**Background**

We sell handling aids from a catalogue to feed mills, bakeries and small packers of building materials. Their operators still carry filled sacks by hand between conveyors, benches and pallets on lift tables. They need a mobile pneumatic balance manipulator arm: the machine carries the sack, and one person guides it by hand. We expect to sell 200 a year.

**Goals**

- Carry one filled sack of 25 to 50 kg, up to 400 mm wide.
- Reach 2.2 m from the machine's centre to sacks that lie anywhere from 0.6 to 1.7 m above the floor, over at least 250 degrees round the machine.
- Stay where the operator lets go of it, loaded, on a floor that slopes by up to 1 %.
- Hold the sack when the air fails or the controls are let go. A hanging sack must not be released by mistake.
- Hold the arm down if a sack is lost while the lift control is released.
- Sell at no more than 6,000 euro ex works.

**Constraints**

- The stations have shop air at 6 bar and no electric supply. The rooms are indoors and dusty.
- Two people wheel the machine, empty, from station to station. It may weigh 200 kg at most.
- With its wheels turned any way, the base must stand within 1.3 x 1.2 m, because the aisles are narrow.
- Floors are concrete, and customers allow them to be drilled.
- The air system follows ISO 4414.
- Customers' own fitters service the machine with ordinary workshop tools.

---

## What a sack far out does to a small base

With the boom level, the clamp hangs 1,000 + 355 + 1,250 = 2,605 mm from the column's axis. The sack alone gives 50 x 9.81 x 2.6 = 1.3 kN m. With a clamp of about 14 kg and the arms, 2.0 kN m tilts the column, and 1.1 kN m of that passes the elbow.

The loaded machine weighs about 216 kg. With the wheels trailing inward, the nearest tipping line is 0.39 m out, so 216 x 9.81 x 0.39 = 0.83 kN m resists. The base can't balance a sack by itself, and that decides the layout.

| Question | Chosen | Alternative | Why it loses |
|---|---|---|---|
| Standing up | Four M12 floor studs per station | Ballast | About 300 kg more, against a 200 kg limit |
| | | Wider base | Tipping line at 0.95 m: a base about 2 m wide |
| Moving sideways | Two links with an elbow | One long jib with a trolley | Its rail doesn't fold for wheeling |
| Keeping the clamp plumb | It hangs on a ball | Parallelogram boom | A second long tube and more pivots, for what gravity does |
| Lift cylinder | 80 mm bore | 63 mm bore | 1.9 kN at 6 bar; 2.3 kN is needed |
| Roller track | Turned head, 210 mm long | Turning the whole column | A long lathe job that the price doesn't allow |

Each castor pad has a gusset with a 14 mm hole. A nut below and one above clamp it to the stud and level the base.

The column is 152 mm tube with an 8 mm wall. Bending gives only 16 MPa, but its weight is useful. Empty and stretched, the centre of mass lies an estimated 452 mm out, and castors locked trailing outward put the tipping line at 472 mm. A 4 mm wall would save 19 kg at the centre and move the mass to about 510 mm: the machine would fall over.

## Shoulder: a short pin and two rollers

Two taper roller bearings on a 50 mm king pin carry the arm. Two rollers, 214 mm below them, run on the column: 2.0 kN m / 0.214 m = 9.4 kN, or 6.1 kN a roller at 40 degrees to each side. With the elbow bent about 50 degrees, one roller takes about 8.0 kN. Eccentric axles set the rollers against the track.

The operator moves the shoulder and elbow by hand, so friction has to hold them:

| Axis | Drag at an assumed friction of 0.4 | Needed on 1 % |
|---|---|---|
| Shoulder | 1,220 N x 57 mm x 0.4 = 28 N m | 20 N m |
| Elbow | 1,600 N x 26.5 mm x 0.4 = 17 N m | 11 N m |

At full reach, either drag costs the hand about 11 N.

## Elbow and outer frame

The outer frame's beams lie 222 mm apart, above and below the elbow, and pull and push with 1.1 / 0.222 = 5.0 kN. The pin bends over the 59 mm from the upper beam's axis to the top of the upper bearing: 0.30 kN m, or about 125 MPa in its 29 mm undercut. With a notch factor of about 2 that is 250 MPa, under the 345 MPa at which S355 yields; fatigue there is still to be worked out.

The lower beam is bolted on, so that the pin can be lowered through the bearings first. Rubber buffers end the fold.

## Lifting with one cylinder

At 30 degrees up, the load on the boom is 0.73 kN m and the cylinder's lever 0.32 m: 2.3 kN. The cylinder gives 3.0 kN at 6 bar. Its 450 mm stroke swings the boom from 33 degrees down to 36 up, or 1,420 mm at the tip.

The boom is 35 x 35 x 2 tube. Beyond the cylinder's lugs it carries 64 x 9.81 x 0.295 = 185 N m, about 72 MPa.

If a sack is lost, the air under the piston would throw the boom up. An oil damper beside the cylinder therefore has a stop valve that opens only while "up" is commanded. It must hold about 1.9 kN and is rated for 3 kN.

## Gripping from below

Friction on a dusty sack is unreliable, so inturned toes reach under it. The clamp cylinder closes by retracting, with 990 N. Levers and links turn this into about 150 N m a jaw when open and 120 N m with the lips upright. The toes open to 465 mm. The hood reaches down to the hinges between their blocks, 3.5 mm from the jaw.

## Air logic without electricity

Check valves sit in the cylinder ports, so a burst hose leaves boom and jaws where they are. Both operator valves centre when let go.

The empty boom needs 1.0 to 1.2 bar, and a 25 kg sack at least 2.4 bar. A load valve that passes its signal only under 2.1 bar therefore blocks the release while a sack hangs, except at the boom's lower stop, where holding "down" vents the cylinder. A release button is in series with it.

A 10 mm hose feeds the clamp, with slack loops at both joints. Stops at shoulder and swivel keep the hoses from winding up. The shut-off valve can be locked, and vents the hoses.

## Materials and processes at 200 a year

This volume pays for welding jigs, but not for casting or press tools.

| Pieces | Material | Process | What it asks of the shape |
|---|---|---|---|
| Base rails, outer frame, boom | S235 tube | Sawn, welded | Few sections, mostly square cuts |
| Column, inner arm, upright, brace | S355 tube | Sawn, coped, welded | Round seats for hub and sleeve |
| Column head; hub, elbow sleeve | S355; S235 | Turned | Arm's bearing seats bored after welding |
| Castor pads, cheeks, lugs, foot gussets | S235 | Laser-cut | Flat outlines |
| Jaws, levers, toes | S355 | Laser-cut, jaws bent | One bend radius |
| Tower, hood, covers | S235 sheet | Laser-cut, folded | Holes cut flat, except in the covers' flanges |
| King and elbow pins | S355 | Turned | Rounded undercuts |
| Pivot pin, roller axles | 16MnCr5 | Turned, hardened, ground | Plain running surfaces |
| Drag pad and washer | Phenolic laminate | Turned | Replaceable |
| Hinge blocks, crosshead; swivel head | 6061; 7075 | Milled | Few set-ups |

Cylinders, damper, valves, bearings, castors and rod ends are bought.

## Assembly and service

1. Weld and paint the frames, with seats, threads and track masked.
2. Bolt castors and column to the base.
3. Lower the inner arm onto the king pin, draw the nut, and set drag and rollers.
4. Lower the elbow pin through its sleeve, then push the lower beam on from below.
5. Pin the boom and the cylinder, and bolt on the damper.
6. Build the clamp on a bench, hang it, and route the hoses.

The drag pad comes out upward after one screw and its spring. The valves are reached through a window in the tower's back.

## Check against the brief

| Target | Verdict |
|---|---|
| 50 kg | Lift force met: 2.3 of 3.0 kN. Overload to be tested |
| Sack 400 mm wide | Met: 465 mm between toes. Grip on real sacks to be tested |
| 2.2 m reach, 0.6 to 1.7 m high | Met: about 2.42 m at the worst height, with the jaws open; the open toes go down to about 0.57 m, and up past 1.95 m |
| 250 degrees | Met: 291 |
| Stays put on 1 % | To be tested; the shoulder needs a friction of 0.29 |
| Holds without air; guarded release; lost sack | Provided for, except that the guarded release is missed at the boom's lower stop; to be tested |
| 200 kg | Met: specified as 166 kg, which is what the parts add up to; to be weighed |
| Base within 1.3 x 1.2 m | Met: 1.17 x 1.07 m with wheels outward |
| Wheeled by two people | Not shown: the folded machine's centre of mass must be worked out against the 0.39 m tipping line, and the push measured |
| 6 bar, no electricity | Met: a full sack takes at most 4.5 bar, and all valves work by hand or air |
| Dusty rooms | Not shown: the main bearings are sealed, but track and drag faces lie open and must be tried in dust, or covered. The buyer must say whether any room is an explosive-dust zone |
| ISO 4414 | To be assessed |
| Ordinary tools | To be tested in a service trial |
| 6,000 euro | Not costed; stock tube, the short turned head and standard valves serve it, but the key locks, the sprung hanger and a stronger roller track add to it |

I accept only that it can't pick from the floor, which the brief doesn't ask for; low pallets need a lift table. The other weak spots stay open:

- Without its studs, the machine tips with a sack. Trapped-key locks must admit air and free the elbow's latch only while covers are locked over all four stud nuts, each made to close only over a nut that is screwed down, and free those covers only once the air is off and the elbow latched. They add cost, and time at each move.
- At 8.0 kN a roller presses the bare S355 track with about 690 MPa. Under a roller, S355 starts to yield at about 1.7 x 355 = 600 MPa. The track and the unhardened C45 rollers need harder faces, or the rollers must be longer, before an endurance test can show whether it lasts.
- Empty and stretched, it only just stands. It is wheeled only with the elbow folded and latched. The same locks must keep it folded whenever it is off its studs.

- A load under about 20 kg may not block the release. Nor may a full sack once the boom is driven down onto its stop; then only the release button guards it. A sprung hanger must block the release instead, as soon as half the lightest sack, about 12 kg, hangs on it besides the clamp; its setting has to be tested, and it costs a little lifting height.

To the buyer: the model that follows has neither the key locks nor the sprung hanger yet, nor a roller track that bears its load. All three hold up the machine's release until they are built in and tested.

design.py (build123d, millimetres) builds the pieces and their assembly, and ends with product, the parts list, where each made piece names the folder of its shop programs. Its other words: bodies: what moves as one, the first standing still; joins: how the copies of a body hold; joints: a tree, each at 0 in the pose drawn; stops: copies that meet at the end of a range; loops: pins that close a linkage; rolls: how it runs on the floor; cables: drawn only; order: each copy with the way it comes from, and how far; show: about six seconds of the product at work; along: threaded on before the wire is fixed; yearly: how many are made in a year; spec: the ratings, loads, sizes and flows of such a product; drives: what moves each axis; tools: tool points with their payload. Part 1 of 4:

FILE: design.py
"""Mobile pneumatic sack manipulator: wheeled grid base, column, two swing links, lifting boom and hanging clamp."""
import math
from types import SimpleNamespace as Sizes

from build123d import *


SHOULDER, ELBOW, DROOP, CASTOR_TURN = -73.5, -96.5, 11, 78

# Stock and general sizes
SMALL, BEAM, DEEP = 35, 40, 80  # tubes 35 x 35, 40 x 40 and 80 x 40
THICK_WALL, WALL, THIN_WALL, TUBE_R = 5, 3, 2, 4  # tube walls and least corner radius; base and inner arm are thick, what stands far out is thin
PLATE, THICK_PLATE, SHEET, THIN_SHEET = 6, 8, 3, 2
BEND_R = 3
LEAD = 0.5  # lead-in chamfer
WELD_GAP = 0.2  # play of a part in a welded seat
PIN_PLAY, SIDE_PLAY = 0.04, 0.6  # of a pin in its hole, and of a ball between welded lugs
LIGHT_PRESS, PRESS = 0.02, 0.04  # interference of thrust washer, needle cups and stop pin, and of taper cups and pivot pins
PLUG = Sizes(head=3, skin=1.6, rib=1.2, pitch=3)  # in a square tube's end
WELD_VENT = 6  # in a plate that closes a tube

# Base
BASE_W, BASE_D, BASE_TOP = 1000, 900, 185
INNER_X, CROSS_Y, RUNG_PITCH = 195, 110, 220
RAIL_Z, SIDE_X, END_Y = BASE_TOP - SMALL / 2, (BASE_W - SMALL) / 2, (BASE_D - SMALL) / 2
END_RAIL_L, INNER_RAIL_L = BASE_W - 2 * SMALL, BASE_D - 2 * SMALL
RUNG_L, CROSS_RAIL_L, SPINE_L = SIDE_X - INNER_X - SMALL, 2 * INNER_X - SMALL, END_Y - CROSS_Y - SMALL
PAD_L, PAD_W, PAD_T, PAD_HOLES = 95, 70, 8, (75, 50)
ANCHOR_IN, ANCHOR_HOLE = 50, 14  # hole in each castor pad, inside the frame, for an M12 floor stud with a nut above and below
ANCHOR_REACH, ANCHOR_LAP = 108, 25  # the gusset round that hole runs so far along both rails, and is welded under them
PAD_Z = BASE_TOP - SMALL - PAD_T
WHEEL_D, WHEEL_W, WHEEL_CROWN, TRAIL, FORK_W, FORK_T, RACE_D, RACE_H = 125, 32, 13, 40, 44, 4, 54, 7
PEDAL = Sizes(x=17, z=-22, reach=42, width=26, t=2.5, rivet=6, shoe=(-7, -15), press=15)  # locks wheel and swivel; on the fork's leading side
DISC_D, DISC_T, VENT_D = 344, 10, 30  # mounting disc under the flange

# Column
FLANGE_D, FLANGE_T, BOLT_CIRCLE, BOLTS, FLANGE_HOLE = 360, 12, 310, 8, 11
COLUMN_D, COLUMN_L = 152, 1580
COLUMN_WALL = 8
HEAD_L, HEAD_BORE, HEAD_SPIGOT = 210, 127, (135, 12)  # the column's top is a turned length of its own, so that the rollers have a true track
CAP_SEAT, CAP_T = 132, 14
FLANGE_Z = BASE_TOP + DISC_T
COLUMN_Z = FLANGE_Z + FLANGE_T
COLUMN_TOP = COLUMN_Z + COLUMN_L
GUSSET_W, GUSSET_H, GUSSET_TOE, GUSSETS = 66, 190, 4, 4
STOP_W, STOP_OUT, STOP_Z, STOP_SIDE = 40, 100, 1740, 90  # swing stop behind the column
AIR_SIDE, AIR_Z = 75, 1250  # air inlet behind the column
BRACKET_W, BRACKET_H, BRACKET_OUT, BRACKET_HOLES = 76, 40, 92, 48

# Shoulder: two taper roller bearings 32910 and a seal 60 x 72 x 8
BIG = Sizes(bore=50, od=72, t=15, cone=15, cup=12, corner=0.6, roller=5, rollers=32, angle=12.8, lean=11.84, apex=-139.3, s=149.5, land=60, seal=8)
HUB_D, HUB_L, HUB_Z = 82, 97, 1803
HUB_BORE, HUB_SHOULDERS, HUB_NIPPLE_Z = 66, (26, 60), 43
KING_FOOT_D, KING_FOOT_H = 64, 14
KING_SPIGOT_L, KING_SEAT_END, KING_L = 20, 89, 106
KING_THREAD, KING_PITCH, KING_RELIEF, KING_NUT = 45, 1.5, (42.6, 3), (65, 13)  # for a bearing lock nut M45 x 1.5
KING_SHOULDER = HUB_Z + HUB_SHOULDERS[0] - BIG.t - COLUMN_TOP
SEAT_PLAY, SEAL_SINK = 0.02, 0.5
DUST_CAP_H = 9
BIG_SPACER = (56, 51, HUB_SHOULDERS[1] - HUB_SHOULDERS[0])  # between the cones
BEARING_PLAY = 0.05  # each pair's spacer is faced to the gap measured between its seated cones plus this, so that the nut's force passes the rollers by

# Inner arm
ARM_L, ARM_Z = 1000, 1855
ARM_UNDER = ARM_Z - DEEP / 2
UPRIGHT_X, UPRIGHT_Z, FOOT_RIM = 105, 1606, 3
UPRIGHT_CAP_T, SADDLE, SADDLE_R = 10, (90, 38), 15  # spreads the wide upright's pull along the narrow arm's side walls
UPRIGHT_TOP = ARM_UNDER - UPRIGHT_CAP_T
UPRIGHT_L, UPRIGHT_FRONT = UPRIGHT_TOP - UPRIGHT_Z, UPRIGHT_X + BEAM / 2
BRACE_ANGLE, BRACE_Z = 13.5, 1627
ROLLER_D, ROLLER_L, ROLLER_ANGLE, ROLLER_Z, EAR_R = 42, 39.5, 40, 1632, 18
NEEDLE = Sizes(bore=20, od=26, length=16, needle=2, needles=26, sink=1)  # drawn cup HK2016
ROLLER_BORE = NEEDLE.od - LIGHT_PRESS  # N6, which holds a drawn cup and rounds it
ROLLER_X, ROLLER_Y = ((COLUMN_D + ROLLER_D) / 2 * f(math.radians(ROLLER_ANGLE)) for f in (math.cos, math.sin))
AXLE_L, AXLE_PLAY, AXLE_COLLAR, AXLE_HOLE = 40, 0.01, (30, 3), 10.2
AXLE_HEXAGON, AXLE_FILLET = (17, 10), 1  # across flats and height: an open spanner goes in between collar and ear
AXLE_TOP = AXLE_L + AXLE_COLLAR[1] + AXLE_HEXAGON[1]
ECCENTRIC = 1.5  # an axle is turned about its bolt until its roller bears on the column
ROLLER_BOLT_AT = Vector(ECCENTRIC, 0, 0).rotate(Axis.Z, ROLLER_ANGLE - 90)
WEB_Z = 1760
CLIP_X, CLIP_HEIGHTS = 112, (1725, 1767)  # two clips on the upright's far side hold the supply hose outside the swing stop's path
P_CLIP = Sizes(width=12, t=0.8, liner=1.5, wide=14.4, bend=1.5, screw=13, end=19, run=5.3, arc=285)

# Shoulder drag: in a boss behind the hub, a screw and a spring press a pad on the column's top with 1220 N
DRAG_BOSS = Sizes(d=32, length=62, bore=22, thread=24, pitch=2, tapped=24, angle=149, clear=3)
DRAG_PAD, DRAG_SCREW_L = (21.8, 16), 16
PAD_SPRING = Sizes(wire=4.2, outer=21.5, coils=4, free=41, fitted=33)

# Elbow: two taper roller bearings 32906 and two seals 35 x 47 x 7
LITTLE = Sizes(bore=30, od=47, t=12, cone=12, cup=9, corner=0.3, roller=3.9, rollers=24, angle=10.8, lean=9.8, apex=-105.4, s=112.7, land=35, seal=7)
SLEEVE_D, SLEEVE_L, SLEEVE_Z = 58, 147, 1755
SLEEVE_BORE, SLEEVE_SEAT, SLEEVE_NIPPLE = 42, 21, (120, 36)  # nipple: angle and height
ELBOW_PIN_Z, ELBOW_THREAD, ELBOW_PITCH, ELBOW_THREAD_L, ELBOW_RELIEF = 1670, 16, 2, 36, (13, 5)
ELBOW_NECK = 30
ELBOW_COLLAR, ELBOW_FILLET, ELBOW_LEAD = 9, 2, 4  # collar for the upper seal, its fillet to the neck, and the lead-in that centres cones and spacer
UNDERCUT = Sizes(r=1, depth=0.5, floor=1.6, width=3.5)  # rounds the corner between seat and collar, on the king pin too
BOSS_Z, BOSS_L, ELBOW_WASHER = 1702, 50, (40, 17, 6)
CONE_LOW, CONE_HIGH = SLEEVE_Z + SLEEVE_SEAT - LITTLE.t, SLEEVE_Z + SLEEVE_L - SLEEVE_SEAT + LITTLE.t
LITTLE_SPACER = (35, 31, SLEEVE_L - 2 * SLEEVE_SEAT)
BUFFER = Sizes(d=25, h=30, edge=2, plate=2, thread=6, stud=18, z=1835)  # fold stops on the far sides
RIVET_NUT = Sizes(hole=9, body=8.9, head=13, flange=1.5, length=16.5, thread_l=6.5, neck=7.2)

# Elbow drag: eight springs in the lower boss press a washer on the sleeve's end with 1600 N
DRAG_GROOVE = Sizes(outside=53, inside=36, depth=6, play=0.4)
DRAG_WASHER = Sizes(d=57, rim=2.5, h=8, relief=(49, 1), hole=4.2)
WASHER_SPRING = Sizes(wire=1.6, outer=8, coils=7, free=24.5, fitted=19, pocket=8.3)
DRAG_PIN = Sizes(d=4, length=16, out=8, wall=0.8, slot=0.48, taper=0.75)
DRAG_CIRCLE, DRAG_STATIONS = 44.5, 10
DRAG_FLOOR, DRAG_WASHER_Z = BOSS_Z + BOSS_L - DRAG_GROOVE.depth, SLEEVE_Z - DRAG_WASHER.h

# Transport latch: an index plunger on the brace's far side drops into the lower beam when the elbow is folded.
LATCH = Sizes(thread=16, pitch=1.5, thread_l=26, hexagon=(19, 8), pin=8, travel=8, knob=(31, 29))
LATCH_X, LATCH_CLEAR, LATCH_HOLE, LATCH_LUG_W = 245, 2, 8.5, 32  # from the elbow, and above the beam

# Outer frame
POST_X, POST_TOP, UPPER_Z, LOWER_Z, TAIL, TIE_ANGLE = 297, 2146, 1952, 1730, 24, 30.5
POST_BACK, POST_FRONT, POST_Z = POST_X - BEAM / 2, POST_X + BEAM / 2, LOWER_Z + BEAM / 2 + 2
TIE_Z = POST_TOP - BEAM / 2 / math.cos(math.radians(TIE_ANGLE))
TIE_L = (TIE_Z - UPPER_Z - BEAM / 2) / math.sin(math.radians(TIE_ANGLE))
ELBOW_PIN_TOP = UPPER_Z + BEAM / 2 - 1
PIVOT_X, PIVOT_Z, CHEEK_NOSE, CHEEK_CHIN, CHEEK_FOOT = 355, 2123, 24, 27, 1704
REAR_X, NOSE_L, NOSE_SLOT, SLOT_R, BEAM_BOLT_HOLE = 424, 18, 22, 6, 11
CHEEK_GAP, BEAM_SLEEVE_D = BEAM + 0.3, 18  # the cheeks are welded on with a gauge between them, and bolted on a sleeve in the lower beam
PIN_D, PIN_HEAD = 20, (24, 4)

# Boom
BOOM_L, BOOM_OVER, BOOM_BOSS_D = 1250, 35, 40
LUG_X, LUG_DROP, LUG_W, LUG_T = 955, 60, 40, 5
BRIDGE_H, BRIDGE_VENT = 15, 3  # tube 40 x 15 between the lugs' roots
HANGER_DROP, HANGER_HOLE, HANGER_SLOT = 1.5, 12.2, (56, 26)  # slot in the underside
BOOM_BUSH = Sizes(bore=20, od=23, length=16.5, flange=30, wall=1.5)
BOOM_BOSS_L = BEAM - 2 * BOOM_BUSH.wall - 0.4

# Air cylinders
LIFT = Sizes(bore=80, stroke=450, body=557, e=94, cover=30, tg=72, screw=10, barrel=87, collar=(45, 21), rod=25, out=75, thread=20, thread_l=40, port=16.66, front_port=0)
GRIP = Sizes(bore=50, stroke=200, body=300, e=64, cover=27, tg=48, screw=6, barrel=55, collar=(38, 15), rod=20, out=57, thread=16, thread_l=32, port=13.16, front_port=90)
SPIGOT, SCREW_DEPTH, SEAL_LIP, TIE_ROD_SINK = 5, 16, 1.5, 18
EYE_L, EYE_PLATE, EYE_W, EYE_R = 38, 10, 32, 16
BIG_END = Sizes(bore=20, width=25, eye=18, head=46, ball=34.93, h=77, thread_l=33, neck=27.5, af=30, hexagon=10, screwed=28)  # rod end M20 x 1.5
SMALL_END = Sizes(bore=12, width=16, eye=12, head=30, ball=22.23, h=50, thread_l=22, neck=17.5, af=19, hexagon=6.5, screwed=20)  # rod end M12
SPACER_D, HANGER_SPACER_L = 18, (SMALL - 2 * THIN_WALL - SMALL_END.width - WELD_GAP) / 2

# Oil damper behind the lift cylinder, between a post on the lower beam and the lug pin's far end
DAMPER = Sizes(barrel=30, bore=24, rod=10, tail=120, body=500, cover=30, stroke=420, shut=758, valve=(40, 26, 60), valve_at=170)
DAMPER_END = Sizes(bore=10, width=14, eye=10.5, head=26, ball=19.05, h=43, thread_l=20, neck=15, af=17, hexagon=6.5, screwed=17)  # rod end M10
DAMPER_X, DAMPER_OFF, DAMPER_POST, DAMPER_TAP = 385, 65, (20, 25), (22, 28)  # the post stands on edge, so that the damper clears the lift check valve
DAMPER_WASHER, LUG_WASHER, LUG_SPACER = (20, 10.5, 2), (25, 10.5, 4), (24, 20.2)
DAMPER_Z, DAMPER_SEAT = LOWER_Z + (BEAM + DAMPER_POST[1]) / 2, DAMPER_OFF - DAMPER_END.width / 2 - DAMPER_WASHER[2]

# Clamp; heights count from the hanger bolt
SWIVEL_TOP, SWIVEL_H, SWIVEL_D, SWIVEL_FLANGE, SWIVEL_CORNER = -74, 19, 36, 6, 8
SWIVEL_ROOF, SWIVEL_BORE, SWIVEL_ROOM, THRUST_SEAT = 5, 17.2, 31, 3.5
STUD_HEAD, STUD_RELIEF, STUD_NUT_H = (29, 4.5), (9.4, 3), 10.8
DOG_W, DOG_IN, DOG_H, STOP_PIN, STOP_PIN_UP = 6, 13, 7, (6, 30), 4  # the stop that keeps the hoses from winding up
THRUST = Sizes(bore=17, od=30, h=9, ball=4.762, balls=13)  # thrust ball bearing 51103
GRIP_REAR = SWIVEL_TOP - SWIVEL_H
TOWER_TOP = GRIP_REAR - GRIP.body
STUD_Z = SWIVEL_TOP - SWIVEL_ROOF - THRUST.h
STUD_L, STUD_SHOULDER = SMALL_END.screwed - SMALL_END.h - STUD_Z, -SMALL_END.h - STUD_NUT_H - STUD_Z
STOP_PIN_Z = SWIVEL_TOP + STOP_PIN_UP
TOWER_W, HOOD_W, HOOD_TOP, HOOD_H = 162, 280, -576, 95
TOWER_D, TOWER_WINDOW, HOOD_OPENING = 152, (138, 150), (150, 134)  # the valves are reached through the window in the back
TOWER_H = TOWER_TOP - HOOD_TOP
SMALL_GROMMET, BIG_GROMMET = Sizes(hole=12, bore=8, outside=16, flange=2), Sizes(hole=20, bore=15, outside=25, flange=2)
FRONT_WAYS, REAR_WAY = [(-70, -45), (-2, -42), (-10, -57)], (0, 50)  # where the hoses pass the tower's top
BUTTON_X, KNOB_X, PANEL_DOWN, PANEL_HOLE = -49, 63, 45, 22.5  # panel holes for 22 mm operators
INTERLOCK_SCREWS, REGULATOR_SCREWS = [(23, 36), (41, 36), (32, 55)], [(-60, 90), (-60, 108)]  # x, and down from the top
RELEASE_AT, RELEASE_D, RELEASE_HOLE = (32, -55), 14, 15  # the interlock valve's button, in the tower's top
WINDOW_X, WINDOW_W, WINDOW_H = -78, 44, 70
HINGE_Y, HINGE_Z, HINGE_PIN_D = 115, -715, 12
JAW_BUSH = Sizes(bore=12, od=14, length=12, flange=20, wall=1)
KNUCKLE_D, KNUCKLE_L = 20, 131.2
JAW_T, LINING_T, COVER_T = 2.5, 2, 1.5
HINGE_TIE_R, HINGE_TIE_W = 9, 10  # two bars from pin to pin take the jaws' spreading force
JAW_FACE = KNUCKLE_D / 2 + JAW_T
SKIRT_W, SKIRT_GAP = 136, 3.5  # between the blocks the hood reaches down to the hinges' level, where a jaw's face stays too near for a finger
HOOD_D = 2 * (HINGE_Y + JAW_FACE + SKIRT_GAP + THIN_SHEET)
BLOCK_X, BLOCK_W, BLOCK_UNDER = 95, 50, 15
BLOCK_T, BLOCK_SCREWS = 20, 28
BLOCK_BORE, BLOCK_HOLE, BLOCK_FLOAT = 12.2, 7, 0.7  # the blocks stand clear of the hood's folds, and line up on their pins before they are screwed on
HINGE_TIE_X = BLOCK_X - (BLOCK_W + SHEET) / 2  # between a block and a jaw's bush
POCKET_W, POCKET_DEPTH, POCKET = 44, 17, (10, 112)  # in the back of a hinge block, heights from its pin
BLOCK_TOP = HOOD_TOP - THIN_SHEET - HINGE_Z
COVER_FLANGE, COVER_TOP, COVER_SCREW_X, COVER_SCREW_UP = 18, -583, 130, 14
COVER_FOOT, COVER_LEG = HINGE_Z + 3, 32  # beside the blocks each cover reaches down in two legs, which guard the jaws' upper edges
COVER_H, COVER_Z, COVER_SCREW_Z = COVER_TOP - COVER_FOOT, (COVER_TOP + COVER_FOOT) / 2, HOOD_TOP - HOOD_H + COVER_SCREW_UP
CLINCH = Sizes(body=8.7, h=2, shank=6.4, sunk=0.9)  # self-clinching nut M5
HANDLE_D, HANDLE_Y, HANDLE_TOP, HANDLE_FOOT, HANDLE_R, CROSSBAR_D, CROSSBAR_Z = 18, -190, -396, -616, 40, 22, -565
HANDLE_WALL, HANDLE_BACK = 1.2, 170
HANDLE_X = (HOOD_W + HANDLE_D) / 2
CROSSBAR_L, CROSSBAR_COPE = 2 * (HANDLE_X - 4), HANDLE_D + WELD_GAP
JAW_W, JAW_TONGUE, JAW_SLOPE, JAW_ANGLE, JAW_LIP, JAW_CORNER = 400, 20, 92, 30, 91, 26
JAW_HEAD_W, JAW_UP = 270, 4  # a jaw ends inside the covers, just above its hinge, so that its edge sweeps no gap
HOLE_PITCH, SLOPE_HOLE, LIP_HOLE, LIP_HOLE_DOWN, NOTCH_W = 75, 40, 45, 47, 54
TOE_W, TOE_L, TOE_CORNER = 340, 30, 20  # strip inside a lip's edge that reaches under the sack
LINING_LAND = 6  # left bare for the welds of toe and rib
RIB_X, RIB_DEPTH, RIB_SHIN, RIB_TIP, RIB_RUN = 60, 30, 14, 3, 24  # depths at the hinge, the lower bend and the tip; length on the lip
LIP_GUSSET = Sizes(x=47, shin=17, toe=8, run=26)  # between the lip's holes, from the toe to beside a rib; depths, and length on the slope
LEVER_L, LEVER_ANGLE, LEVER_FOOT, LEVER_ROOT, LEVER_NECK = 205, 37, 22, 15, 7
LINK_L, LINK_R, LINK_PIN_D, LINK_HEAD = 91, 11, 12, (16, 3)
LINK_T, LINK_GAP, LINK_SPACER_L = 4, 0.5, 9.5  # levers and ribs are as thick as the links
CROSSHEAD_W, CROSSHEAD_T, CROSSHEAD_L, CROSSHEAD_PIN, CROSSHEAD_TAP = 24, 30, 56, 42, (27, 32)
# Each jaw has a lever and a link on both sides of the rod, the front jaw's inside the rear one's, so that nothing twists the crosshead
LINK_X = [(CROSSHEAD_W + LINK_T) / 2 + LINK_GAP + k * (LINK_T + LINK_GAP + LINK_SPACER_L) for k in (0, 1)]
LEVER_X = [x - LINK_T - LINK_GAP for x in LINK_X]
VALVE_W, VALVE_H, VALVE_L, STEM_D, STEM_L, BUTTON_TRAVEL, KNOB_TURN = 26, 32, 58, 10, 14, 2.5, 45
BEZEL_H, KNOB_H = 15, 28  # the ring stands above the button, so that a knock doesn't press it

# Circlip to DIN 471 and E-clip to DIN 6799, by shaft, with their grooves, the length of pin beyond, and the end play that the pin leaves
CLIPS = {
    20: Sizes(groove=19, slot=1.3, beyond=2.5, play=0.8, t=1.2, b=2.6, lug=4, wide=4, hole=2, gap=3.6),
    12: Sizes(groove=9, slot=1.15, beyond=2, play=0.3, t=1.1, outside=18.5, gap=7.6),
}
LUG_GAP = BIG_END.width + SIDE_PLAY
PIVOT_GRIP, REAR_GRIP, LUG_GRIP = CHEEK_GAP + 2 * PLATE, BEAM, LUG_GAP + 2 * LUG_T
LINK_GRIP, CROSS_GRIP = (2 * x + LINK_T for x in LINK_X)
LUG_PIN_L = LUG_GRIP / 2 + DAMPER_SEAT - LUG_WASHER[2]
LUG_SPACER_L = LUG_PIN_L - LUG_GRIP - SIDE_PLAY
HINGE_GRIP = 2 * BLOCK_X + BLOCK_W + BLOCK_FLOAT
HINGE_PIN_L = HINGE_GRIP + CLIPS[HINGE_PIN_D].play + 2 * (CLIPS[HINGE_PIN_D].slot + CLIPS[HINGE_PIN_D].beyond)
HEXAGONS = {5: (8, 3.5), 8: (13, 5.3), 10: (16, 6.4), 12: (18, 7.5), 16: (24, 10), 20: (30, 12.5)}  # across flats, bolt head height
SUPPLY_D, HOSE_D, PILOT_D = 10, 8, 4

UP, DOWN = (Align.CENTER, Align.CENTER, Align.MIN), (Align.CENTER, Align.CENTER, Align.MAX)
ALONG_X, ALONG_Y = (0, 90, 0), (-90, 0, 0)


def sin(degrees):
    return math.sin(math.radians(degrees))


def cos(degrees):
    return math.cos(math.radians(degrees))


def tan(degrees):
    return math.tan(math.radians(degrees))


def meeting(x, y, offset):
    """Angle at which a corner (x, y) meets a face that lies offset from a line through the axis."""
    return math.degrees(math.atan2(y, x) + math.asin(offset / math.hypot(x, y)))


def rims(part, radius, *heights):
    """The circular edges of that radius at those heights."""
    return [e for e in part.edges().filter_by(GeomType.CIRCLE) if abs(e.radius - radius) < 1e-4 and any(abs(e.arc_center.Z - z) < 1e-4 for z in heights)]


def tube_corner(wall):
    return max(TUBE_R, wall + 1)


def box_tube(length, w=SMALL, h=SMALL, start=0, wall=WALL):
    """Hollow section along x, w across and h high."""
    with BuildPart() as tube:
        with BuildSketch(Plane.YZ.offset(start)):
            RectangleRounded(w, h, tube_corner(wall))
            RectangleRounded(w - 2 * wall, h - 2 * wall, tube_corner(wall) - wall, mode=Mode.SUBTRACT)
        extrude(amount=length)
    return tube.part


def ring(outside, bore, length):
    with BuildPart() as part:
        Cylinder(outside / 2, length, align=UP)
        Hole(bore / 2)
    return part.part


def coil_spring(s):
    return ring(s.outer, s.outer - 2 * s.wire, s.fitted)


def channel(width, height, length, t=SHEET):
    """Sheet folded to a U that opens downward, its back on z = 0, its bends along x."""
    with BuildPart() as part:
        with BuildSketch(Plane.YZ):
            with Locations((0, -height)):
                RectangleRounded(width, 2 * height, BEND_R + t)
                RectangleRounded(width - 2 * t, 2 * (height - t), BEND_R, mode=Mode.SUBTRACT)
                Rectangle(width, height, align=(Align.CENTER, Align.MAX), mode=Mode.SUBTRACT)
        extrude(amount=length / 2, both=True)
    return part.part


def tapered_bar(root, tip, reach):
    """Outline round a circle of radius root at the origin and one of radius tip at x = reach."""
    lean = math.degrees(math.asin((root - tip) / reach))
    with BuildSketch() as outline:
        Circle(root)
        with Locations((reach, 0)):
            Circle(tip)
        Polygon((root * sin(lean), -root * cos(lean)), (reach + tip * sin(lean), -tip * cos(lean)), (reach + tip * sin(lean), tip * cos(lean)), (root * sin(lean), root * cos(lean)), align=None)
    return outline.sketch


# ---- Base


def make_side_rail():
    return box_tube(BASE_D, wall=THICK_WALL)


def make_end_rail():
    return box_tube(END_RAIL_L, wall=THICK_WALL)


def make_inner_rail():
    return box_tube(INNER_RAIL_L, wall=THICK_WALL)


def make_rung():
    return box_tube(RUNG_L, wall=THICK_WALL)


def make_cross_rail():
    return box_tube(CROSS_RAIL_L, wall=THICK_WALL)


def make_spine():
    return box_tube(SPINE_L, wall=THICK_WALL)


def make_castor_pad():
    rail, lap = SMALL / 2, SMALL / 2 - ANCHOR_LAP
    with BuildPart() as pad:
        with BuildSketch() as outline:
            Polygon((-lap, lap), (-lap, ANCHOR_REACH), (-rail, ANCHOR_REACH), (-ANCHOR_REACH, rail), (-ANCHOR_REACH, lap), align=None)
            fillet(outline.vertices(), PLATE)
            RectangleRounded(PAD_L, PAD_W, 6)
        extrude(amount=PAD_T / 2, both=True)
        with GridLocations(*PAD_HOLES, 2, 2):
            Hole(8 / 2)  # M8, to the castor's top plate
        with Locations((-ANCHOR_IN, ANCHOR_IN)):
            Hole(ANCHOR_HOLE / 2)
    return pad.part


def make_mounting_disc():
    with BuildPart() as disc:
        Cylinder(DISC_D / 2, DISC_T, align=UP)
        Hole(VENT_D / 2)
        with PolarLocations(BOLT_CIRCLE / 2, BOLTS, 180 / BOLTS):
            Hole(10 / 2)  # M10
    return disc.part


# ---- Column


def make_flange():
    with BuildPart() as flange:
        Cylinder(FLANGE_D / 2, FLANGE_T, align=UP)
        Hole(VENT_D / 2)  # drains the column
        with PolarLocations(BOLT_CIRCLE / 2, BOLTS, 180 / BOLTS):
            Hole(FLANGE_HOLE / 2)
    return flange.part


def make_column():
    return ring(COLUMN_D, COLUMN_D - 2 * COLUMN_WALL, COLUMN_L - HEAD_L)


def make_column_head():
    """Its spigot backs the butt weld to the column, which is dressed flush. The rollers' track is left bare."""
    with BuildPart() as head:
        Cylinder(COLUMN_D / 2, HEAD_L, align=UP)
        Cylinder(HEAD_SPIGOT[0] / 2, HEAD_SPIGOT[1], align=DOWN)
        Hole(HEAD_BORE / 2)
        with Locations((0, 0, HEAD_L)):
            Hole(CAP_SEAT / 2, CAP_T)
        chamfer(rims(head, HEAD_SPIGOT[0] / 2, -HEAD_SPIGOT[1]) + rims(head, CAP_SEAT / 2, HEAD_L), 2 * LEAD)
        chamfer(rims(head, COLUMN_D / 2, HEAD_L), 4 * LEAD)
    return head.part


def make_foot_gusset():
    with BuildPart() as gusset:
        with BuildSketch():
            Polygon((THICK_PLATE, 0), (GUSSET_W, 0), (GUSSET_W, GUSSET_TOE), (GUSSET_TOE, GUSSET_H), (0, GUSSET_H), (0, THICK_PLATE), align=None)  # the heel clears the column's bead
        extrude(amount=THICK_PLATE)
    return gusset.part


def make_column_cap():
    """Faced and bored true to the track once it is welded into the head. Its face is left bare for the drag pad."""
    with BuildPart() as cap:
        add(ring(CAP_SEAT - 2 * WELD_GAP, BIG.bore, CAP_T))
        chamfer(rims(cap, BIG.bore / 2, CAP_T), 2 * LEAD)
    return cap.part


def make_king_pin():
    seat = BIG.bore - SEAT_PLAY
    root = seat - 2 * UNDERCUT.depth
    with BuildPart() as pin:
        Cylinder(seat / 2, KING_SPIGOT_L, align=DOWN)
        Cylinder(KING_FOOT_D / 2, KING_FOOT_H, align=UP)
        Cylinder(BIG.land / 2, KING_SHOULDER, align=UP)  # the seal runs here
        with BuildSketch(Plane.XZ):
            Polygon((0, KING_SHOULDER), (root / 2, KING_SHOULDER), (root / 2, KING_SHOULDER + UNDERCUT.floor), (seat / 2, KING_SHOULDER + UNDERCUT.width), (seat / 2, KING_SEAT_END), (0, KING_SEAT_END), align=None)
        revolve(axis=Axis.Z)
        Cylinder(KING_RELIEF[0] / 2, KING_L, align=UP)
        with Locations((0, 0, KING_L)):
            Cylinder(KING_THREAD / 2, KING_L - KING_SEAT_END - KING_RELIEF[1], align=DOWN)
        chamfer(rims(pin, seat / 2, -KING_SPIGOT_L, KING_SEAT_END) + rims(pin, BIG.land / 2, KING_SHOULDER), 2 * LEAD)
        fillet(rims(pin, root / 2, KING_SHOULDER), UNDERCUT.r)
        chamfer(rims(pin, KING_THREAD / 2, KING_L), KING_PITCH * 0.75)
    return pin.part


def make_swing_stop():
    with BuildPart() as stop:
        with BuildSketch():
            Rectangle(STOP_OUT, STOP_W, align=(Align.MIN, Align.CENTER))
            Circle(COLUMN_D / 2, mode=Mode.SUBTRACT)
        extrude(amount=FLANGE_T)
    return stop.part


BRACKET_LEG = BRACKET_OUT - math.sqrt((COLUMN_D / 2) ** 2 - (BRACKET_W / 2 - SHEET) ** 2)


def make_air_bracket():
    with BuildPart() as bracket:
        add(channel(BRACKET_W, BRACKET_LEG, BRACKET_H))
        with GridLocations(0, BRACKET_HOLES, 1, 2):
            Hole(5.5 / 2)
    return bracket.part


# ---- Inner arm


def bearing_housing(outside, length, bore, seat, low, high, nipple_angle, nipple_z):
    """A tube with a cup seat from each end, down to the shoulders at low and high."""
    with BuildPart() as housing:
        Cylinder(outside / 2, length, align=UP)
        Hole(bore / 2)
        Cylinder(seat / 2, low, align=UP, mode=Mode.SUBTRACT)
        with Locations((0, 0, length)):
            Hole(seat / 2, length - high)
        chamfer(rims(housing, seat / 2, 0, length), 2 * LEAD)
        chamfer(rims(housing, outside / 2, 0, length), LEAD)
        with Locations(Pos(0, 0, nipple_z) * Rot(0, 0, nipple_angle) * Rot(*ALONG_X)):
            Cylinder(6 / 2, outside, align=UP, mode=Mode.SUBTRACT)  # M6 for the grease nipple
    return housing.part


def make_hub():
    return bearing_housing(HUB_D, HUB_L, HUB_BORE, BIG.od - PRESS, *HUB_SHOULDERS, 180, HUB_NIPPLE_Z)


def make_elbow_sleeve():
    return bearing_housing(SLEEVE_D, SLEEVE_L, SLEEVE_BORE, LITTLE.od - PRESS, SLEEVE_SEAT, SLEEVE_L - SLEEVE_SEAT, *SLEEVE_NIPPLE)


def make_shoulder_spacer():
    return ring(*BIG_SPACER)


def make_elbow_spacer():
    return ring(*LITTLE_SPACER)


def cope_start(diameter, width):
    """How near to a round part's axis a coped tube of that width reaches."""
    return math.ceil(math.sqrt(diameter**2 - width**2) / 2)


ARM_FROM, ARM_TO = cope_start(HUB_D, BEAM), ARM_L - cope_start(SLEEVE_D, BEAM)


def make_arm():
    with BuildPart() as arm:
        add(box_tube(ARM_TO - ARM_FROM, BEAM, DEEP, ARM_FROM, THICK_WALL))
        Hole(HUB_D / 2)
        with Locations((ARM_L, 0, 0)):
            Hole(SLEEVE_D / 2)
        with Locations(Location((ARM_L - POST_X, 0, BUFFER.z - ARM_Z), ALONG_Y)):
            Cylinder(RIVET_NUT.hole / 2, BEAM, align=UP, mode=Mode.SUBTRACT)  # for the buffer's rivet nut
    return arm.part


CLIP_HOLES = [(UPRIGHT_TOP - z, DEEP / 2, CLIP_X - P_CLIP.screw - UPRIGHT_X) for z in CLIP_HEIGHTS]


def make_upright():
    with BuildPart() as upright:
        add(box_tube(UPRIGHT_L, DEEP, BEAM, wall=THICK_WALL))
        with Locations(*[Location(place, ALONG_Y) for place in CLIP_HOLES]):
            Hole(5 / 2, THICK_WALL)  # M5 for the hose clips
    return upright.part


def make_upright_cap():
    with BuildPart() as cap:
        with BuildSketch() as outline:
            RectangleRounded(BEAM, DEEP, TUBE_R)
            RectangleRounded(*SADDLE, 2 * TUBE_R)
            fillet(outline.vertices().sort_by_distance((0, 0, 0))[:4], SADDLE_R)
        extrude(amount=UPRIGHT_CAP_T)
    return cap.part


def make_upright_foot():
    """Keeps the upright's end square under the brace's thrust and the ears' pull."""
    with BuildPart() as foot:
        with BuildSketch():
            RectangleRounded(BEAM + 2 * FOOT_RIM, DEEP + 2 * FOOT_RIM, TUBE_R)
        extrude(amount=PLATE)
        Hole(WELD_VENT / 2)
    return foot.part


def make_drag_boss():
    b = DRAG_BOSS
    with BuildPart() as boss:
        add(ring(b.d, b.bore, b.length))
        with Locations((0, 0, b.length)):
            Hole(b.thread / 2, b.tapped)  # M24 x 2
    return boss.part


def make_drag_pad():
    """It comes out upward through the boss's thread."""
    with BuildPart() as pad:
        Cylinder(DRAG_PAD[0] / 2, DRAG_PAD[1], align=UP)
        chamfer(rims(pad, DRAG_PAD[0] / 2, 0), LEAD)
    return pad.part


def make_pad_spring():
    return coil_spring(PAD_SPRING)


BRACE_RISE = ARM_UNDER - BRACE_Z
BRACE_L = math.floor((ARM_L - SLEEVE_D / 2 - UPRIGHT_FRONT - SMALL / 2 * sin(BRACE_ANGLE)) / cos(BRACE_ANGLE)) - PLATE


def make_brace():
    with BuildPart() as brace:
        add(box_tube(BRACE_L + SMALL, start=-SMALL, wall=THIN_WALL))
        split(bisect_by=Plane((0, 0, 0), z_dir=(cos(BRACE_ANGLE), 0, -sin(BRACE_ANGLE))))  # against the upright
        split(bisect_by=Plane((BRACE_RISE / sin(BRACE_ANGLE), 0, 0), z_dir=(-sin(BRACE_ANGLE), 0, -cos(BRACE_ANGLE))))  # under the arm
    return brace.part


def make_sleeve_web():
    """Fills the corner between the brace's underside and the sleeve; the origin is its foot at the sleeve."""
    high = BRACE_Z - SMALL / 2 / cos(BRACE_ANGLE) + (ARM_L - SLEEVE_D / 2 - UPRIGHT_FRONT) * tan(BRACE_ANGLE) - WEB_Z
    reach = (high - GUSSET_TOE) / tan(BRACE_ANGLE)
    with BuildPart() as web:
        with BuildSketch():
            Polygon((0, 0), (0, high), (-reach, GUSSET_TOE), (-reach, 0), align=None)
        extrude(amount=PLATE)
    return web.part


FOLDS = [meeting(POST_X - BUFFER.d / 2 + BUFFER.edge, seat + BUFFER.h - BUFFER.edge, face + BUFFER.edge) for seat, face in ((PIVOT_GRIP / 2, BEAM / 2), (BEAM / 2 + RIVET_NUT.flange, PIVOT_GRIP / 2))]
LATCH_Y = LATCH_X * sin(FOLDS[1])


def make_latch_lug():
    """The origin is the plunger's axis; the straight edge is welded to the brace."""
    with BuildPart() as lug:
        with BuildSketch():
            Circle(LATCH_LUG_W / 2)
            Rectangle(LATCH_LUG_W, LATCH_Y - SMALL / 2, align=(Align.CENTER, Align.MAX))
        extrude(amount=-THICK_PLATE)
        Hole(LATCH.thread / 2)  # M16 x 1.5
    return lug.part


def make_roller_ear():
    """The origin is the roller's axis; the straight edge is welded to the upright's side."""
    corners = [(UPRIGHT_X + k * BEAM / 2 - ROLLER_X, DEEP / 2 - ROLLER_Y) for k in (-1, 1)]
    touch = [math.degrees(math.atan2(y, x) + k * math.acos(EAR_R / math.hypot(x, y))) for (x, y), k in zip(corners, (-1, 1))]
    with BuildPart() as ear:
        with BuildSketch():
            Circle(EAR_R)
            Polygon((EAR_R * cos(touch[0]), EAR_R * sin(touch[0])), *corners, (corners[1][0], corners[1][1] + PLATE), (EAR_R * cos(touch[1]), EAR_R * sin(touch[1])), align=None)
        extrude(amount=PLATE / 2, both=True)
        with Locations(ROLLER_BOLT_AT):
            Hole(AXLE_HOLE / 2)
    return ear.part


def make_roller_axle():
    """The needles run on its shank; a spanner takes the hexagon round its bolt."""
    shank = NEEDLE.bore - AXLE_PLAY
    with BuildPart() as axle:
        Cylinder(shank / 2, AXLE_L, align=UP)
        with Locations((0, 0, AXLE_L)):
            Cylinder(AXLE_COLLAR[0] / 2, AXLE_COLLAR[1], align=UP)
        with BuildSketch(Plane.XY.offset(AXLE_TOP)):
            with Locations((ECCENTRIC, 0)):
                RegularPolygon(AXLE_HEXAGON[0] / 2, 6, major_radius=False)
        extrude(amount=-AXLE_HEXAGON[1])
        fillet(axle.edges().filter_by(Plane.XY).filter_by(GeomType.LINE).group_by(Axis.Z)[0], AXLE_FILLET)
        chamfer(rims(axle, shank / 2, 0), LEAD)
        with Locations((ECCENTRIC, 0)):
            Hole(AXLE_HOLE / 2)
    return axle.part


def make_roller():
    with BuildPart() as roller:
        Cylinder(ROLLER_D / 2, ROLLER_L, align=UP)
        Hole(ROLLER_BORE / 2)
        chamfer(rims(roller, ROLLER_D / 2, 0, ROLLER_L), 2 * LEAD)
        chamfer(rims(roller, ROLLER_BORE / 2, 0, ROLLER_L), LEAD)
    return roller.part


# ---- Outer frame


def make_upper_beam():
    with BuildPart() as beam:
        add(box_tube(TAIL + POST_BACK, BEAM, BEAM, -TAIL))
        Hole((ELBOW_NECK + WELD_GAP) / 2)
    return beam.part


def make_beam_cap():
    with BuildPart() as cap:
        with BuildSketch():
            RectangleRounded(BEAM - WALL, BEAM - WALL, TUBE_R - WALL / 2)  # half the tube's wall is left for a corner weld
        extrude(amount=THIN_SHEET)
        Hole(WELD_VENT / 2)
    return cap.part


def make_post():
    with BuildPart() as post:
        add(box_tube(POST_TOP - POST_Z, BEAM, BEAM, wall=THIN_WALL))
        with Locations(Location((POST_TOP - BUFFER.z, 0, 0), ALONG_Y)):
            Cylinder(RIVET_NUT.hole / 2, BEAM, align=DOWN, mode=Mode.SUBTRACT)  # clears the buffer's stud
    return post.part


def make_tie():
    with BuildPart() as tie:
        add(box_tube(TIE_L + 2 * BEAM, BEAM, BEAM, -BEAM, THIN_WALL))
        split(bisect_by=Plane((0, 0, 0), z_dir=(cos(TIE_ANGLE), 0, sin(TIE_ANGLE))))  # against the post
        split(bisect_by=Plane((TIE_L, 0, 0), z_dir=(-sin(TIE_ANGLE), 0, cos(TIE_ANGLE))))  # on the upper beam
    return tie.part


def make_elbow_pin():
    seat, shoulder, top = LITTLE.bore - SEAT_PLAY, CONE_HIGH - ELBOW_PIN_Z, ELBOW_PIN_TOP - ELBOW_PIN_Z
    root = seat - 2 * UNDERCUT.depth
    with BuildPart() as pin:
        Cylinder(ELBOW_THREAD / 2, ELBOW_THREAD_L - ELBOW_RELIEF[1], align=UP)
        Cylinder(ELBOW_RELIEF[0] / 2, ELBOW_THREAD_L, align=UP)
        with BuildSketch(Plane.XZ):  # cones and lower boss slide onto the seat, g6: the load doesn't turn on them
            Polygon((0, ELBOW_THREAD_L), (seat / 2, ELBOW_THREAD_L), (seat / 2, shoulder - UNDERCUT.width), (root / 2, shoulder - UNDERCUT.floor), (root / 2, shoulder), (0, shoulder), align=None)
        revolve(axis=Axis.Z)
        with Locations((0, 0, shoulder)):
            Cylinder(LITTLE.land / 2, ELBOW_COLLAR, align=UP)
            Cylinder(ELBOW_NECK / 2, top - shoulder, align=UP)
        fillet(rims(pin, root / 2, shoulder), UNDERCUT.r)
        fillet(rims(pin, ELBOW_NECK / 2, shoulder + ELBOW_COLLAR), ELBOW_FILLET)
        chamfer(rims(pin, seat / 2, ELBOW_THREAD_L), ELBOW_LEAD)
        chamfer(rims(pin, LITTLE.land / 2, shoulder) + rims(pin, ELBOW_NECK / 2, top), LEAD)
        chamfer(rims(pin, ELBOW_THREAD / 2, 0), ELBOW_PITCH * 0.75)
    return pin.part


def cheek(buffer):
    """The origin is the boom's pivot."""
    back, front, top, foot = POST_BACK - PIVOT_X, POST_FRONT - PIVOT_X, POST_TOP - PIVOT_Z, CHEEK_FOOT - PIVOT_Z
    corners = [(back, foot, 4), (front, foot, 4), (front, -CHEEK_CHIN, 4), (CHEEK_NOSE, -CHEEK_CHIN, CHEEK_NOSE), (CHEEK_NOSE, top, top), (back, top, 4)]
    with BuildPart() as plate:
        with BuildSketch() as outline:
            Polygon(*[c[:2] for c in corners], align=None)
            for x, y, radius in corners:
                fillet(outline.vertices().sort_by_distance((x, y, 0))[0], radius)
        extrude(amount=PLATE / 2, both=True)
        Hole(PIN_D / 2)
        with Locations((POST_X - PIVOT_X, LOWER_Z - PIVOT_Z)):
            Hole(BEAM_BOLT_HOLE / 2)
        if buffer:
            with Locations((POST_X - PIVOT_X, BUFFER.z - PIVOT_Z)):
                Hole(BUFFER.thread / 2)  # M6 for the buffer
    return plate.part


def make_near_cheek():
    return cheek(buffer=False)


def make_far_cheek():
    return cheek(buffer=True)


LOWER_FROM = cope_start(SLEEVE_D, BEAM)


def make_lower_beam():
    with BuildPart() as beam:
        add(box_tube(REAR_X + NOSE_L - LOWER_FROM, BEAM, BEAM, LOWER_FROM))
        Hole(SLEEVE_D / 2)
        with BuildSketch():  # fork for the cylinder's eye
            with Locations((REAR_X - NOSE_SLOT, 0)):
                RectangleRounded(2 * BEAM, BEAM - 2 * WALL, SLOT_R, align=(Align.MIN, Align.CENTER))
        extrude(amount=BEAM, both=True, mode=Mode.SUBTRACT)
        with Locations(Location((POST_X, 0, 0), ALONG_Y)):
            Hole((BEAM_SLEEVE_D + WELD_GAP) / 2)
        with Locations(Location((REAR_X, 0, 0), ALONG_Y)):
            Hole(PIN_D / 2)
        with Locations((LATCH_X, 0, BEAM / 2)):
            Hole(LATCH_HOLE / 2, WALL)  # for the latch's pin
    return beam.part


def damper_thread():
    """M10 for a damper's bolt, down from z = 0."""
    with BuildPart() as room:
        Cylinder(DAMPER_END.bore / 2, DAMPER_TAP[0], align=DOWN)
        Cylinder(8.5 / 2, DAMPER_TAP[1], align=DOWN)
    return room.part


DAMPER_POST_L = DAMPER_SEAT + BEAM / 2


def make_damper_post():
    """Welded across the lower beam's top; the damper's rear ball is bolted to its end, at z = 0."""
    with BuildPart() as post:
        Box(*DAMPER_POST, DAMPER_POST_L, align=DOWN)
        add(damper_thread(), mode=Mode.SUBTRACT)
    return post.part


def make_beam_sleeve():
    with BuildPart() as sleeve:
        add(ring(BEAM_SLEEVE_D, BEAM_BOLT_HOLE, CHEEK_GAP))
        chamfer(rims(sleeve, BEAM_SLEEVE_D / 2, 0, CHEEK_GAP), 3 * LEAD)  # takes the weld, which is dressed flush
    return sleeve.part


DRAG_PLACES = [Vector(DRAG_CIRCLE / 2, 0).rotate(Axis.Z, 360 * k / DRAG_STATIONS) for k in range(DRAG_STATIONS)]
DRAG_PIN_PLACES = DRAG_PLACES[:: DRAG_STATIONS // 2]
DRAG_SPRING_PLACES = [place for place in DRAG_PLACES if place not in DRAG_PIN_PLACES]
POCKET_DOWN, DRAG_PIN_DOWN = WASHER_SPRING.fitted - (DRAG_WASHER_Z - DRAG_FLOOR), DRAG_PIN.length - DRAG_PIN.out


def make_lower_boss():
    with BuildPart() as boss:
        Cylinder(SLEEVE_D / 2, BOSS_L, align=UP)
        Cylinder(LITTLE.land / 2, CONE_LOW - BOSS_Z, align=UP)  # carries the lower seal's lip and presses the lower cone
        Hole(LITTLE.bore / 2)
        chamfer(rims(boss, SLEEVE_D / 2, 0, BOSS_L) + rims(boss, LITTLE.land / 2, CONE_LOW - BOSS_Z) + rims(boss, LITTLE.bore / 2, CONE_LOW - BOSS_Z), LEAD)
        with Locations((0, 0, DRAG_FLOOR - BOSS_Z)):
            add(ring(DRAG_GROOVE.outside, DRAG_GROOVE.inside, DRAG_GROOVE.depth), mode=Mode.SUBTRACT)
            with Locations(*DRAG_SPRING_PLACES):
                Cylinder(WASHER_SPRING.pocket / 2, POCKET_DOWN, align=DOWN, mode=Mode.SUBTRACT)
            with Locations(*DRAG_PIN_PLACES):
                Cylinder(DRAG_PIN.d / 2, DRAG_PIN_DOWN, align=DOWN, mode=Mode.SUBTRACT)
    return boss.part


def make_drag_washer():
    """Its rim rubs on the sleeve's end, clear of the seal."""
    w, groove = DRAG_WASHER, DRAG_GROOVE
    with BuildPart() as washer:
        Cylinder((groove.outside - groove.play) / 2, w.h, align=UP)
        with Locations((0, 0, w.h)):
            Cylinder(w.d / 2, w.rim, align=DOWN)
            Hole(w.relief[0] / 2, w.relief[1])
        Hole((groove.inside + groove.play) / 2)
        with Locations(*DRAG_PIN_PLACES):
            Hole(w.hole / 2)
    return washer.part


def make_washer_spring():
    return coil_spring(WASHER_SPRING)


# ---- Boom

BOOM_FROM = cope_start(BOOM_BOSS_D, SMALL)


def make_boom():
    with BuildPart() as boom:
        add(box_tube(BOOM_L + BOOM_OVER - BOOM_FROM, start=BOOM_FROM, wall=THIN_WALL))
        with Locations(Rot(*ALONG_Y)):
            Hole(BOOM_BOSS_D / 2)
        with Locations(Location((BOOM_L, 0, -HANGER_DROP), ALONG_Y)):
            Hole(HANGER_HOLE / 2)
        with BuildSketch():
            with Locations((BOOM_L, 0)):
                RectangleRounded(*HANGER_SLOT, SLOT_R)
        extrude(amount=-SMALL, mode=Mode.SUBTRACT)
    return boom.part


def bush_sleeve(outside, bore, length):
    with BuildPart() as sleeve:
        Cylinder(outside / 2, length, align=UP)
        Hole(bore / 2)
        chamfer(rims(sleeve, bore / 2, 0, length), 2 * LEAD)
    return sleeve.part


def make_boom_boss():
    return bush_sleeve(BOOM_BOSS_D, BOOM_BUSH.od, BOOM_BOSS_L)


def make_lug():
    with BuildPart() as lug:
        with BuildSketch():
            Circle(LUG_W / 2)
            Rectangle(LUG_W, LUG_DROP - SMALL / 2, align=(Align.CENTER, Align.MIN))
        extrude(amount=LUG_T / 2, both=True)
        Hole(PIN_D / 2)
    return lug.part


def make_lug_bridge():
    """Welded to both lugs and to the boom, it makes a fork of them, so that the damper's pull doesn't twist one against the other."""
    with BuildPart() as bridge:
        add(box_tube(LUG_GAP, LUG_W, BRIDGE_H, -LUG_GAP / 2, THIN_WALL))
        with Locations((0, 0, THIN_WALL - BRIDGE_H / 2)):
            Hole(BRIDGE_VENT / 2, THIN_WALL)
    return bridge.part


def pin_length(d, grip):
    return grip + CLIPS[d].play + CLIPS[d].slot + CLIPS[d].beyond

def headed_pin(d, grip, head, seat=0):
    """Clevis pin with a groove for its clip; the head bears on z = 0 and the shank points down."""
    clip, length = CLIPS[d], pin_length(d, grip)
    with BuildPart() as pin:
        Cylinder(head[0] / 2, head[1], align=UP)
        Cylinder((d - PIN_PLAY) / 2, length, align=DOWN)
        if seat:
            Cylinder((d + PRESS) / 2, seat, align=DOWN)  # tight in the first wall, so that the pin stands still
        chamfer(rims(pin, head[0] / 2, head[1]) + rims(pin, (d - PIN_PLAY) / 2, -length), LEAD)
        with Locations((0, 0, clip.beyond - length)):
            add(ring(d, clip.groove, clip.slot), mode=Mode.SUBTRACT)
    return pin.part


def make_pivot_pin():
    return headed_pin(PIN_D, PIVOT_GRIP, PIN_HEAD, PLATE)


def make_rear_pin():
    return headed_pin(PIN_D, REAR_GRIP, PIN_HEAD, WALL)


def make_lug_pin():
    """Its far end carries the damper's front ball; a spacer and a washer under that ball keep it in the lugs."""
    shank = PIN_D - PIN_PLAY
    with BuildPart() as pin:
        Cylinder(PIN_HEAD[0] / 2, PIN_HEAD[1], align=UP)
        Cylinder(shank / 2, LUG_PIN_L, align=DOWN)
        Cylinder((PIN_D + PRESS) / 2, LUG_T, align=DOWN)  # tight in the first lug, so that the pin stands still
        chamfer(rims(pin, PIN_HEAD[0] / 2, PIN_HEAD[1]) + rims(pin, shank / 2, -LUG_PIN_L), LEAD)
        with Locations(Location((0, 0, -LUG_PIN_L), (180, 0, 0))):
            add(damper_thread(), mode=Mode.SUBTRACT)
    return pin.part


def make_lug_spacer():
    return ring(*LUG_SPACER, LUG_SPACER_L)


def make_hanger_spacer():
    return ring(SPACER_D, HANGER_HOLE, HANGER_SPACER_L)


# ---- Clamp


def make_swivel_stud():
    shank = THRUST.bore - SEAT_PLAY
    with BuildPart() as stud:
        Cylinder(STUD_HEAD[0] / 2, STUD_HEAD[1], align=DOWN)
        Cylinder(shank / 2, STUD_SHOULDER, align=UP)  # nut and rod end are drawn tight on its shoulder
        Cylinder(STUD_RELIEF[0] / 2, STUD_L, align=UP)
        with Locations((0, 0, STUD_L)):
            Cylinder(SMALL_END.bore / 2, STUD_L - STUD_SHOULDER - STUD_RELIEF[1], align=DOWN)  # M12
        chamfer(rims(stud, SMALL_END.bore / 2, STUD_L), 1.2)
        chamfer(rims(stud, STUD_HEAD[0] / 2, -STUD_HEAD[1]) + rims(stud, shank / 2, STUD_SHOULDER), LEAD)
        with Locations(Location((0, 0, STOP_PIN_Z - STUD_Z), ALONG_Y)):
            Hole((STOP_PIN[0] - LIGHT_PRESS) / 2)  # undersize reamer, so that the pin is tight
    return stud.part


def make_swivel_head():
    with BuildPart() as head:
        with BuildSketch():
            RectangleRounded(GRIP.e, GRIP.e, SWIVEL_CORNER)
        extrude(amount=SWIVEL_FLANGE)
        Cylinder(SWIVEL_D / 2, SWIVEL_H, align=UP)
        with BuildSketch(Plane.XY.offset(SWIVEL_H)):  # dog for the stop pin
            with Locations((0, DOG_IN)):
                Rectangle(DOG_W, SWIVEL_D, align=(Align.CENTER, Align.MIN))
            Circle(SWIVEL_D / 2, mode=Mode.INTERSECT)
        extrude(amount=DOG_H)
        Cylinder(SWIVEL_ROOM / 2, SWIVEL_H - SWIVEL_ROOF - THRUST_SEAT, align=UP, mode=Mode.SUBTRACT)
        Cylinder((THRUST.od - LIGHT_PRESS) / 2, SWIVEL_H - SWIVEL_ROOF, align=UP, mode=Mode.SUBTRACT)  # seat of the housing washer
        Hole(SWIVEL_BORE / 2)
        with GridLocations(GRIP.tg, GRIP.tg, 2, 2):
            Hole(6.6 / 2)
    return head.part


def make_control_tower():
    """Its front is the control plate; the cylinder stands on its top, at z = 0."""
    with BuildPart() as tower:
        with BuildSketch(Plane.YZ):
            with BuildLine():
                FilletPolyline(((SHEET - TOWER_D) / 2, -TOWER_H), ((SHEET - TOWER_D) / 2, -SHEET / 2), (TOWER_D / 2, -SHEET / 2), radius=BEND_R + SHEET / 2)
            trace(line_width=SHEET)
        extrude(amount=TOWER_W / 2, both=True)
        with BuildSketch():
            Circle(GRIP.collar[0] / 2 + WELD_GAP)  # centres the cylinder
            with GridLocations(GRIP.tg, GRIP.tg, 2, 2):
                Circle(6.6 / 2)
            with Locations(*FRONT_WAYS):
                Circle(SMALL_GROMMET.hole / 2)
            with Locations(REAR_WAY):
                Circle(BIG_GROMMET.hole / 2)
            with Locations(RELEASE_AT):
                Circle(RELEASE_HOLE / 2)
        extrude(amount=-SHEET, mode=Mode.SUBTRACT)
        with BuildSketch(Plane.XZ.offset(TOWER_D / 2)):
            with Locations((BUTTON_X, -PANEL_DOWN), (KNOB_X, -PANEL_DOWN)):
                Circle(PANEL_HOLE / 2)
            with Locations(*[(x, -down) for x, down in INTERLOCK_SCREWS + REGULATOR_SCREWS]):
                Circle(4.5 / 2)
        extrude(amount=-SHEET, mode=Mode.SUBTRACT)
    return tower.part


def make_tower_back():
    with BuildPart() as back:
        with BuildSketch():
            Rectangle(TOWER_W, TOWER_H - SHEET)
            RectangleRounded(*TOWER_WINDOW, SLOT_R, mode=Mode.SUBTRACT)
        extrude(amount=THIN_SHEET)
    return back.part


BLOCK_HOLES = [(i * BLOCK_X + k * BLOCK_SCREWS / 2, j * HINGE_Y) for j in (-1, 1) for i in (-1, 1) for k in (-1, 1)]


def hood_scrap(window):
    """What is cut from a wall of the hood, beside its skirt; y counts up from the hinge."""
    foot, left, right = HOOD_TOP - HOOD_H - HINGE_Z, WINDOW_X - WINDOW_W / 2, WINDOW_X + WINDOW_W / 2
    notch = [(left, foot), (left, foot + WINDOW_H), (right, foot + WINDOW_H), (right, foot)] * window
    edge = [(-HOOD_W / 2, foot), *notch, (-SKIRT_W / 2, foot), (-SKIRT_W / 2, 0), (SKIRT_W / 2, 0), (SKIRT_W / 2, foot), (HOOD_W / 2, foot)]
    with BuildSketch() as scrap:
        Polygon((-HOOD_W / 2, -DEEP), (HOOD_W / 2, -DEEP), *edge[::-1], align=None)
        fillet(scrap.vertices().filter_by(lambda v: abs(v.X) < HOOD_W / 2), BEND_R)
    return scrap.sketch


def make_hood():
    with BuildPart() as hood:
        add(channel(HOOD_D, HOOD_TOP - HINGE_Z, HOOD_W, THIN_SHEET))
        with BuildSketch():
            RectangleRounded(*HOOD_OPENING, SLOT_R)
            with Locations(*BLOCK_HOLES):
                Circle(BLOCK_HOLE / 2)
        extrude(amount=-THIN_SHEET, mode=Mode.SUBTRACT)
        for window, face in ((True, HOOD_D / 2), (False, THIN_SHEET - HOOD_D / 2)):
            with BuildSketch(Plane.XZ.offset(face)):
                with Locations((0, HINGE_Z - HOOD_TOP)):
                    add(hood_scrap(window))
            extrude(amount=-THIN_SHEET, mode=Mode.SUBTRACT)
        with Locations(*[Location((k * COVER_SCREW_X, 0, COVER_SCREW_UP - HOOD_H), ALONG_Y) for k in (-1, 1)]):
            Hole(5.5 / 2)
    return hood.part


COVER_ARCH = (2 * (HOOD_TOP - HOOD_H - COVER_FOOT), HOOD_D - 2 * (THIN_SHEET + COVER_LEG))


def make_end_cover():
    """Its outer face is z = 0, and x runs up from the middle of its height."""
    with BuildPart() as cover:
        add(channel(HOOD_D - 2 * THIN_SHEET, COVER_FLANGE, COVER_H, COVER_T))
        with BuildSketch():
            with Locations((-COVER_H / 2, 0)):
                RectangleRounded(*COVER_ARCH, SLOT_R)
        extrude(amount=-COVER_T, mode=Mode.SUBTRACT)
        with Locations(Location((COVER_SCREW_Z - COVER_Z, 0, COVER_SCREW_X - HOOD_W / 2), ALONG_Y)):
            Hole(CLINCH.shank / 2)
    return cover.part
